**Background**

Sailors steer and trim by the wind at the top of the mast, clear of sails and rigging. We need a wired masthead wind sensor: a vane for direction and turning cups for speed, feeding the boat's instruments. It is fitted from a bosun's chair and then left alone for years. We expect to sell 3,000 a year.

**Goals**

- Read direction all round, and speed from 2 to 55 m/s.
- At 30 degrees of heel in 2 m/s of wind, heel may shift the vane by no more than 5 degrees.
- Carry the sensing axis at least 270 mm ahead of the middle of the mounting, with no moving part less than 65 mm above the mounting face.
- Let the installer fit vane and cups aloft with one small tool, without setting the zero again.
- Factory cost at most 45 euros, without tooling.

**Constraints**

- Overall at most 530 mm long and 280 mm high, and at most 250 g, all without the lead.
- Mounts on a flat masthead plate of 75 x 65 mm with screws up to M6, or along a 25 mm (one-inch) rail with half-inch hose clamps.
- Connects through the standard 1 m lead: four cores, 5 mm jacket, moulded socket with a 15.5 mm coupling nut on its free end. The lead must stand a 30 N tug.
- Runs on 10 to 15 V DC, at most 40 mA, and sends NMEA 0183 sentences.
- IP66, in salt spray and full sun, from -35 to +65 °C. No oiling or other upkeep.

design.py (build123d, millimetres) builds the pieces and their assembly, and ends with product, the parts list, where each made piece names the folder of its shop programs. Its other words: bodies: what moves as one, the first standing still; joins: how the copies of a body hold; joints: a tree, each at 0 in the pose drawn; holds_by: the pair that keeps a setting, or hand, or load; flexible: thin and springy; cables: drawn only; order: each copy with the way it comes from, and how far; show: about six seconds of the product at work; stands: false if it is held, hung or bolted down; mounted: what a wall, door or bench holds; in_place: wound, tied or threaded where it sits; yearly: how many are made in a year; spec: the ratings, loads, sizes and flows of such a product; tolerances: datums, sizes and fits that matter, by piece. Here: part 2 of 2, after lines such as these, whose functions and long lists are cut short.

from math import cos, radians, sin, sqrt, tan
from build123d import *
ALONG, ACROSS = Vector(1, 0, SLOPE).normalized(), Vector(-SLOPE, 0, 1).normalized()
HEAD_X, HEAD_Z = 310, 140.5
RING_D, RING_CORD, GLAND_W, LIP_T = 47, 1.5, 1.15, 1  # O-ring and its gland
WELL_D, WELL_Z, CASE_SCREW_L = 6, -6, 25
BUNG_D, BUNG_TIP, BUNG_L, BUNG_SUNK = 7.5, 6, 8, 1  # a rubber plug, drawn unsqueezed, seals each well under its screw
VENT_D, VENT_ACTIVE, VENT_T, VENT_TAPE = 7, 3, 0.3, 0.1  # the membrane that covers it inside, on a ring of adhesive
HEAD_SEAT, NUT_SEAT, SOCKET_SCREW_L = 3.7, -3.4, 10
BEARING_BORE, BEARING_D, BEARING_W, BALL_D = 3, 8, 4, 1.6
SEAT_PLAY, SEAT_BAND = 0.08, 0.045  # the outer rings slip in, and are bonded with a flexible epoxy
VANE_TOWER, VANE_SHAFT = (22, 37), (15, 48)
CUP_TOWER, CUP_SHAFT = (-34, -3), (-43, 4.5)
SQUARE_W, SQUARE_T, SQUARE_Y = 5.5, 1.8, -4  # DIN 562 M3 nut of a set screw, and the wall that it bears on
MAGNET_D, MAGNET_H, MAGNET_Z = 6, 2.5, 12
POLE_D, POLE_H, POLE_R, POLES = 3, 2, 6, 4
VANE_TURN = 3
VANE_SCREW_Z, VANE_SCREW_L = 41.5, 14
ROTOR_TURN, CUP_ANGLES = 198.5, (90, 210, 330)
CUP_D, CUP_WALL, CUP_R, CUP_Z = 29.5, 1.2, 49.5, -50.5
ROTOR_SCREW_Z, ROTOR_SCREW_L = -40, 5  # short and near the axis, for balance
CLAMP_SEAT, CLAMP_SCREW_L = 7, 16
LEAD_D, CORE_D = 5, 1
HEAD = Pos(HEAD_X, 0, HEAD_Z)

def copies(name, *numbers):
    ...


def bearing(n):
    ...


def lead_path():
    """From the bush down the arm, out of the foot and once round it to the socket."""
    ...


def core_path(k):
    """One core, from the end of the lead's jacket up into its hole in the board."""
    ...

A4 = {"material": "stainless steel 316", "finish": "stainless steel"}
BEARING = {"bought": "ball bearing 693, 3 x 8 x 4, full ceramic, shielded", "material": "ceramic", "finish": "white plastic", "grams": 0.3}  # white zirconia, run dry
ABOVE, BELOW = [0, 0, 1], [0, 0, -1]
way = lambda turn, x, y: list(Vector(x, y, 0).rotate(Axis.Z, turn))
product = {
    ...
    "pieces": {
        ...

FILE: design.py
        "Vane shaft": {"folder": "vane_shaft", **A4},
        "Cup shaft": {"folder": "cup_shaft", **A4},
        "Magnet barrel": {"folder": "magnet_barrel", "material": "brass C360", "finish": "nickel"},
        "Magnet carrier": {"folder": "magnet_carrier", "material": "ASA", "finish": "black plastic"},
        "Cable bush": {"folder": "cable_bush", "material": "rubber EPDM", "finish": "black rubber"},

        "Board": {"folder": "board", "material": "FR4", "finish": "green plastic"},  # programmed through its test pads; the firmware is not part of this design
        "Board resin": {"folder": "board_resin", "material": "epoxy", "finish": "black plastic"},
        "Bearing outer ring": BEARING,
        "Bearing inner ring": BEARING,
        "E-clip": {"bought": "DIN6799 2.3", **A4},
        "Direction magnet": {"bought": f"neodymium disc magnet {MAGNET_D} x {MAGNET_H}, magnetised across its diameter, nickel-plated", "material": "neodymium", "finish": "nickel", "grams": 0.53},
        "Speed magnet": {"bought": f"MAGNET {POLE_D}x{POLE_H}", "finish": "nickel"},  # north and south up in turn
        "O-ring": {"bought": f"ORING {RING_D}x{RING_CORD}", "material": "rubber EPDM"},
        "Membrane vent": {"bought": f"self-adhesive ePTFE membrane vent, IP66 and IP67, {VENT_D} x {VENT_T}, active diameter {VENT_ACTIVE}", "material": "PTFE", "finish": "white plastic", "grams": 0.01},
        "Cable tie": {"bought": "cable tie 2.5 x 100, nylon, 80 N", "material": "pa66", "finish": "black plastic", "grams": 0.1, "flexible": True},
        "Foot screw": {"bought": f"TAPPING 2.9x{CLAMP_SCREW_L}", **A4, "finish": "blackened steel"},
        "Case screw": {"bought": f"TAPPING 2.9x{CASE_SCREW_L}", **A4},
        "Well plug": {"bought": f"tapered rubber plug {BUNG_TIP} to {BUNG_D} x {BUNG_L}, EPDM, 50 Shore A", "material": "rubber EPDM", "finish": "black rubber", "grams": 0.33},
        "Socket screw": {"bought": f"ISO7380 M3x{SOCKET_SCREW_L}", **A4},  # with a nylon locking patch
        "Lock screw": {"bought": f"ISO7380 M3x{SOCKET_SCREW_L}", **A4},  # with a nylon locking patch
        "Socket nut": {"bought": "ISO4032 M3", **A4},
        "Hub nut": {"bought": "square nut DIN 562 M3", **A4, "grams": 0.33, "threads": [{"male": False, "d": 3, "pitch": 0.5, "from": [0, 0, 0], "to": [0, 0, SQUARE_T]}]},
        "Vane set screw": {"bought": f"ISO4026 M3x{VANE_SCREW_L}", **A4},  # with a nylon locking patch
        "Rotor set screw": {"bought": f"ISO4026 M3x{ROTOR_SCREW_L}", **A4},  # with a nylon locking patch
        "Lead socket": {"bought": "waterproof 4-pole cable socket with coupling nut, moulded on a 1 m lead", "material": "PVC", "finish": "black plastic", "grams": 8},
    },
    "bodies": {
        "frame": ["Foot-1"],
        "vane": ["Vane-1", "Nose weight-1", "Vane shaft-1", "Magnet barrel-1", "Direction magnet-1", "Hub nut-1", "Vane set screw-1", *copies("E-clip", 1, 2), *copies("Bearing inner ring", 1, 2)],
        "rotor": ["Cup hub-1", *copies("Cup", 1, 2, 3), "Hub cap-1", "Cup shaft-1", "Magnet carrier-1", *copies("Speed magnet", 1, 2, 3, 4), "Hub nut-2", "Rotor set screw-1", *copies("E-clip", 3, 4), *copies("Bearing inner ring", 3, 4)],
    },
    "joins": [
        ["Arm-1", "Foot-1", "clamp"], ["Arm-1", "Upper shell-1", "clamp"], ["Arm-1", "Lower shell-1", "clamp"],
        ["Cable bush-1", "Lower shell-1", "press"], ["Cable tie-1", "Cable bush-1", "clamp"],
        ["Membrane vent-1", "Lower shell-1", "glue"],  # by its own adhesive ring
        ["Board resin-1", "Board-1", "glue"],  # cast on
        *[[plug, "Lower shell-1", "press"] for plug in copies("Well plug", 1, 2, 3)],
        *[[ring, "Upper shell-1", "glue"] for ring in copies("Bearing outer ring", 1, 2)],
        *[[ring, "Lower shell-1", "glue"] for ring in copies("Bearing outer ring", 3, 4)],
        *[[c, "Vane shaft-1", "snap"] for c in copies("E-clip", 1, 2)],
        *[[c, "Cup shaft-1", "snap"] for c in copies("E-clip", 3, 4)],
        ["Magnet barrel-1", "Vane shaft-1", "press"], ["Direction magnet-1", "Magnet barrel-1", "glue"],
        ["Magnet carrier-1", "Cup shaft-1", "glue"], *[[m, "Magnet carrier-1", "glue"] for m in copies("Speed magnet", 1, 2, 3, 4)],
        ["Nose weight-1", "Vane-1", "press"],
        *[["Hub cap-1", piece, "weld"] for piece in ("Cup hub-1", *copies("Cup", 1, 2, 3))],  # ultrasonic; the cap is drawn before its ridges melt
    ],
    "joints": [
        {"name": "direction", "type": "hinge", "on": "frame", "moves": "vane", "at": [HEAD_X, 0, HEAD_Z + VANE_TOWER[1]], "axis": ABOVE, "holds_by": "load"},
        {"name": "speed", "type": "hinge", "on": "frame", "moves": "rotor", "at": [HEAD_X, 0, HEAD_Z + CUP_TOWER[0]], "axis": ABOVE, "holds_by": "load"},
    ],
    "cables": [
        {"d": LEAD_D, "finish": "black rubber", "through": lead_path()},
        *[{"d": CORE_D, "finish": f"{colour} plastic", "through": core_path(k)} for k, colour in enumerate(("green", "yellow", "black", "red"))],
    ],
    "order": [
        {"group": "vane spindle", "steps": [
            {"put": ["Vane shaft-1"]},
            {"put": ["E-clip-1"], "from": way(VANE_TURN, -1, 0), "travel": 8},
            {"put": ["Magnet barrel-1"], "from": BELOW, "travel": 10},
            {"put": ["Direction magnet-1"], "from": BELOW, "travel": 8}]},
        {"group": "upper half", "steps": [
            {"put": ["Upper shell-1"]},
            {"put": bearing(1), "from": BELOW, "travel": 45},
            {"put": bearing(2), "from": ABOVE, "travel": 10},
            {"put": ["@vane spindle"], "from": BELOW, "travel": 70},
            {"put": ["E-clip-2"], "from": way(VANE_TURN, -1, 0), "travel": 30}]},
        {"group": "cup spindle", "steps": [
            {"put": ["Cup shaft-1"]},
            {"put": ["E-clip-4"], "from": way(ROTOR_TURN, -1, 0), "travel": 8},
            {"put": ["Magnet carrier-1"], "from": ABOVE, "travel": 10},
            {"put": copies("Speed magnet", 1, 2, 3, 4), "from": ABOVE, "travel": 6}]},
        {"group": "head", "steps": [
            {"put": ["Lower shell-1"]},
            {"put": ["Membrane vent-1"], "from": ABOVE, "travel": 45},
            {"put": bearing(3), "from": BELOW, "travel": 10},
            {"put": bearing(4), "from": ABOVE, "travel": 20},
            {"put": ["@cup spindle"], "from": ABOVE, "travel": 60},
            {"put": ["E-clip-3"], "path": [way(ROTOR_TURN, -6, 0), [0, 0, -15]]},
            {"put": ["O-ring-1"], "from": ABOVE, "travel": 10}]},
        {"group": "vane", "steps": [
            {"put": ["Vane-1"]},
            {"put": ["Nose weight-1"], "from": way(VANE_TURN, -1, 0), "travel": 15},
            {"put": ["Hub nut-1"], "from": BELOW, "travel": 25}]},  # its set screw is started at once, and keeps it in
        {"group": "rotor", "steps": [
            {"put": ["Cup hub-1"]},
            {"put": copies("Cup", 1, 2, 3), "from": BELOW, "travel": 15},
            {"put": ["Hub nut-2"], "from": BELOW, "travel": 10},
            {"put": ["Hub cap-1"], "from": BELOW, "travel": 10}]},
        {"group": "cast board", "steps": [
            {"put": ["Board-1"]},
            {"put": ["Board resin-1"], "in_place": "cast"}]},
        {"put": ["Foot-1"]},
        {"put": ["Lead socket-1"], "from": ABOVE, "travel": 20},  # its lead is threaded loosely through foot, arm and lower shell as they come
        {"put": ["Arm-1"], "from": list(ALONG), "travel": 80},
        {"put": ["Lock screw-1"], "from": [0, 1, 0], "travel": 15},
        {"put": copies("Foot screw", 1, 2), "from": [0, 1, 0], "travel": 25},
        {"put": ["@head"], "from": BELOW, "travel": 40},
        {"put": ["Cable bush-1"], "path": [[6, 0, 0], [0, 0, 25]]},  # slipped over the lead's end, which draws it home
        {"put": ["Cable tie-1"], "in_place": "tied"},
        {"put": ["@cast board"], "from": ABOVE, "travel": 10},  # the cores are soldered on its top, and the window over the joints is filled with epoxy
        {"put": ["@upper half"], "from": ABOVE, "travel": 40},
        {"put": copies("Case screw", 1, 2, 3), "from": BELOW, "travel": 65},
        {"put": copies("Well plug", 1, 2, 3), "from": BELOW, "travel": 15},
        {"put": copies("Socket nut", 1, 2, 3, 4), "from": BELOW, "travel": 10},
        {"put": copies("Socket screw", 1, 2, 3, 4), "from": ABOVE, "travel": 20},
        {"put": ["@vane"], "from": ABOVE, "travel": 30},
        {"put": ["Vane set screw-1"], "from": way(VANE_TURN, 0, -1), "travel": 25},
        {"put": ["@rotor"], "from": BELOW, "travel": 20},
        {"put": ["Rotor set screw-1"], "from": way(ROTOR_TURN, 0, -1), "travel": 25},
    ],
    "show": [
        {"move": {"direction": 70, "speed": 540}, "seconds": 1.5, "steady": True},
        {"move": {"direction": -50, "speed": 1260}, "seconds": 2, "steady": True},
        {"move": {"direction": 180, "speed": 2160}, "seconds": 2.5, "steady": True},
    ],
    "stands": False,
    "mounted": ["Foot-1"],
    "tolerances": {shell: {"features": [{"at": [0, 0, z], "d": BEARING_D + SEAT_PLAY, "size": [-SEAT_BAND, SEAT_BAND]} for z in (low + BEARING_W / 2, high - BEARING_W / 2)]}
                   for shell, (low, high) in (("Upper shell", VANE_TOWER), ("Lower shell", CUP_TOWER))},
    "spec": {
        "ip": 66,  # dust: by the epoxy round the board; water: by O-ring, bush, well plugs and membrane vent, and at the shafts by labyrinths and two shielded bearings each, with no rubbing seal
        "volts": 12, "watts": 0.33, "use": "boat, outdoor, salt water", "celsius": [-35, 65], "rpm": 3500, "size": [475, None, 250],
        "loads": [  # at 55 m/s: the drag of head and arm, and the outward pull of a spinning cup
            {"on": "Upper shell-1", "newtons": 12, "way": [0, 1, 0], "at": [HEAD_X, 0, HEAD_Z]},
            {"on": "Cup-1", "newtons": 13, "way": way(ROTOR_TURN + CUP_ANGLES[0], 1, 0), "at": list(HEAD.position + Vector(CUP_R, CUP_D / 6, CUP_Z).rotate(Axis.Z, ROTOR_TURN + CUP_ANGLES[0]))},
        ],
    },
}
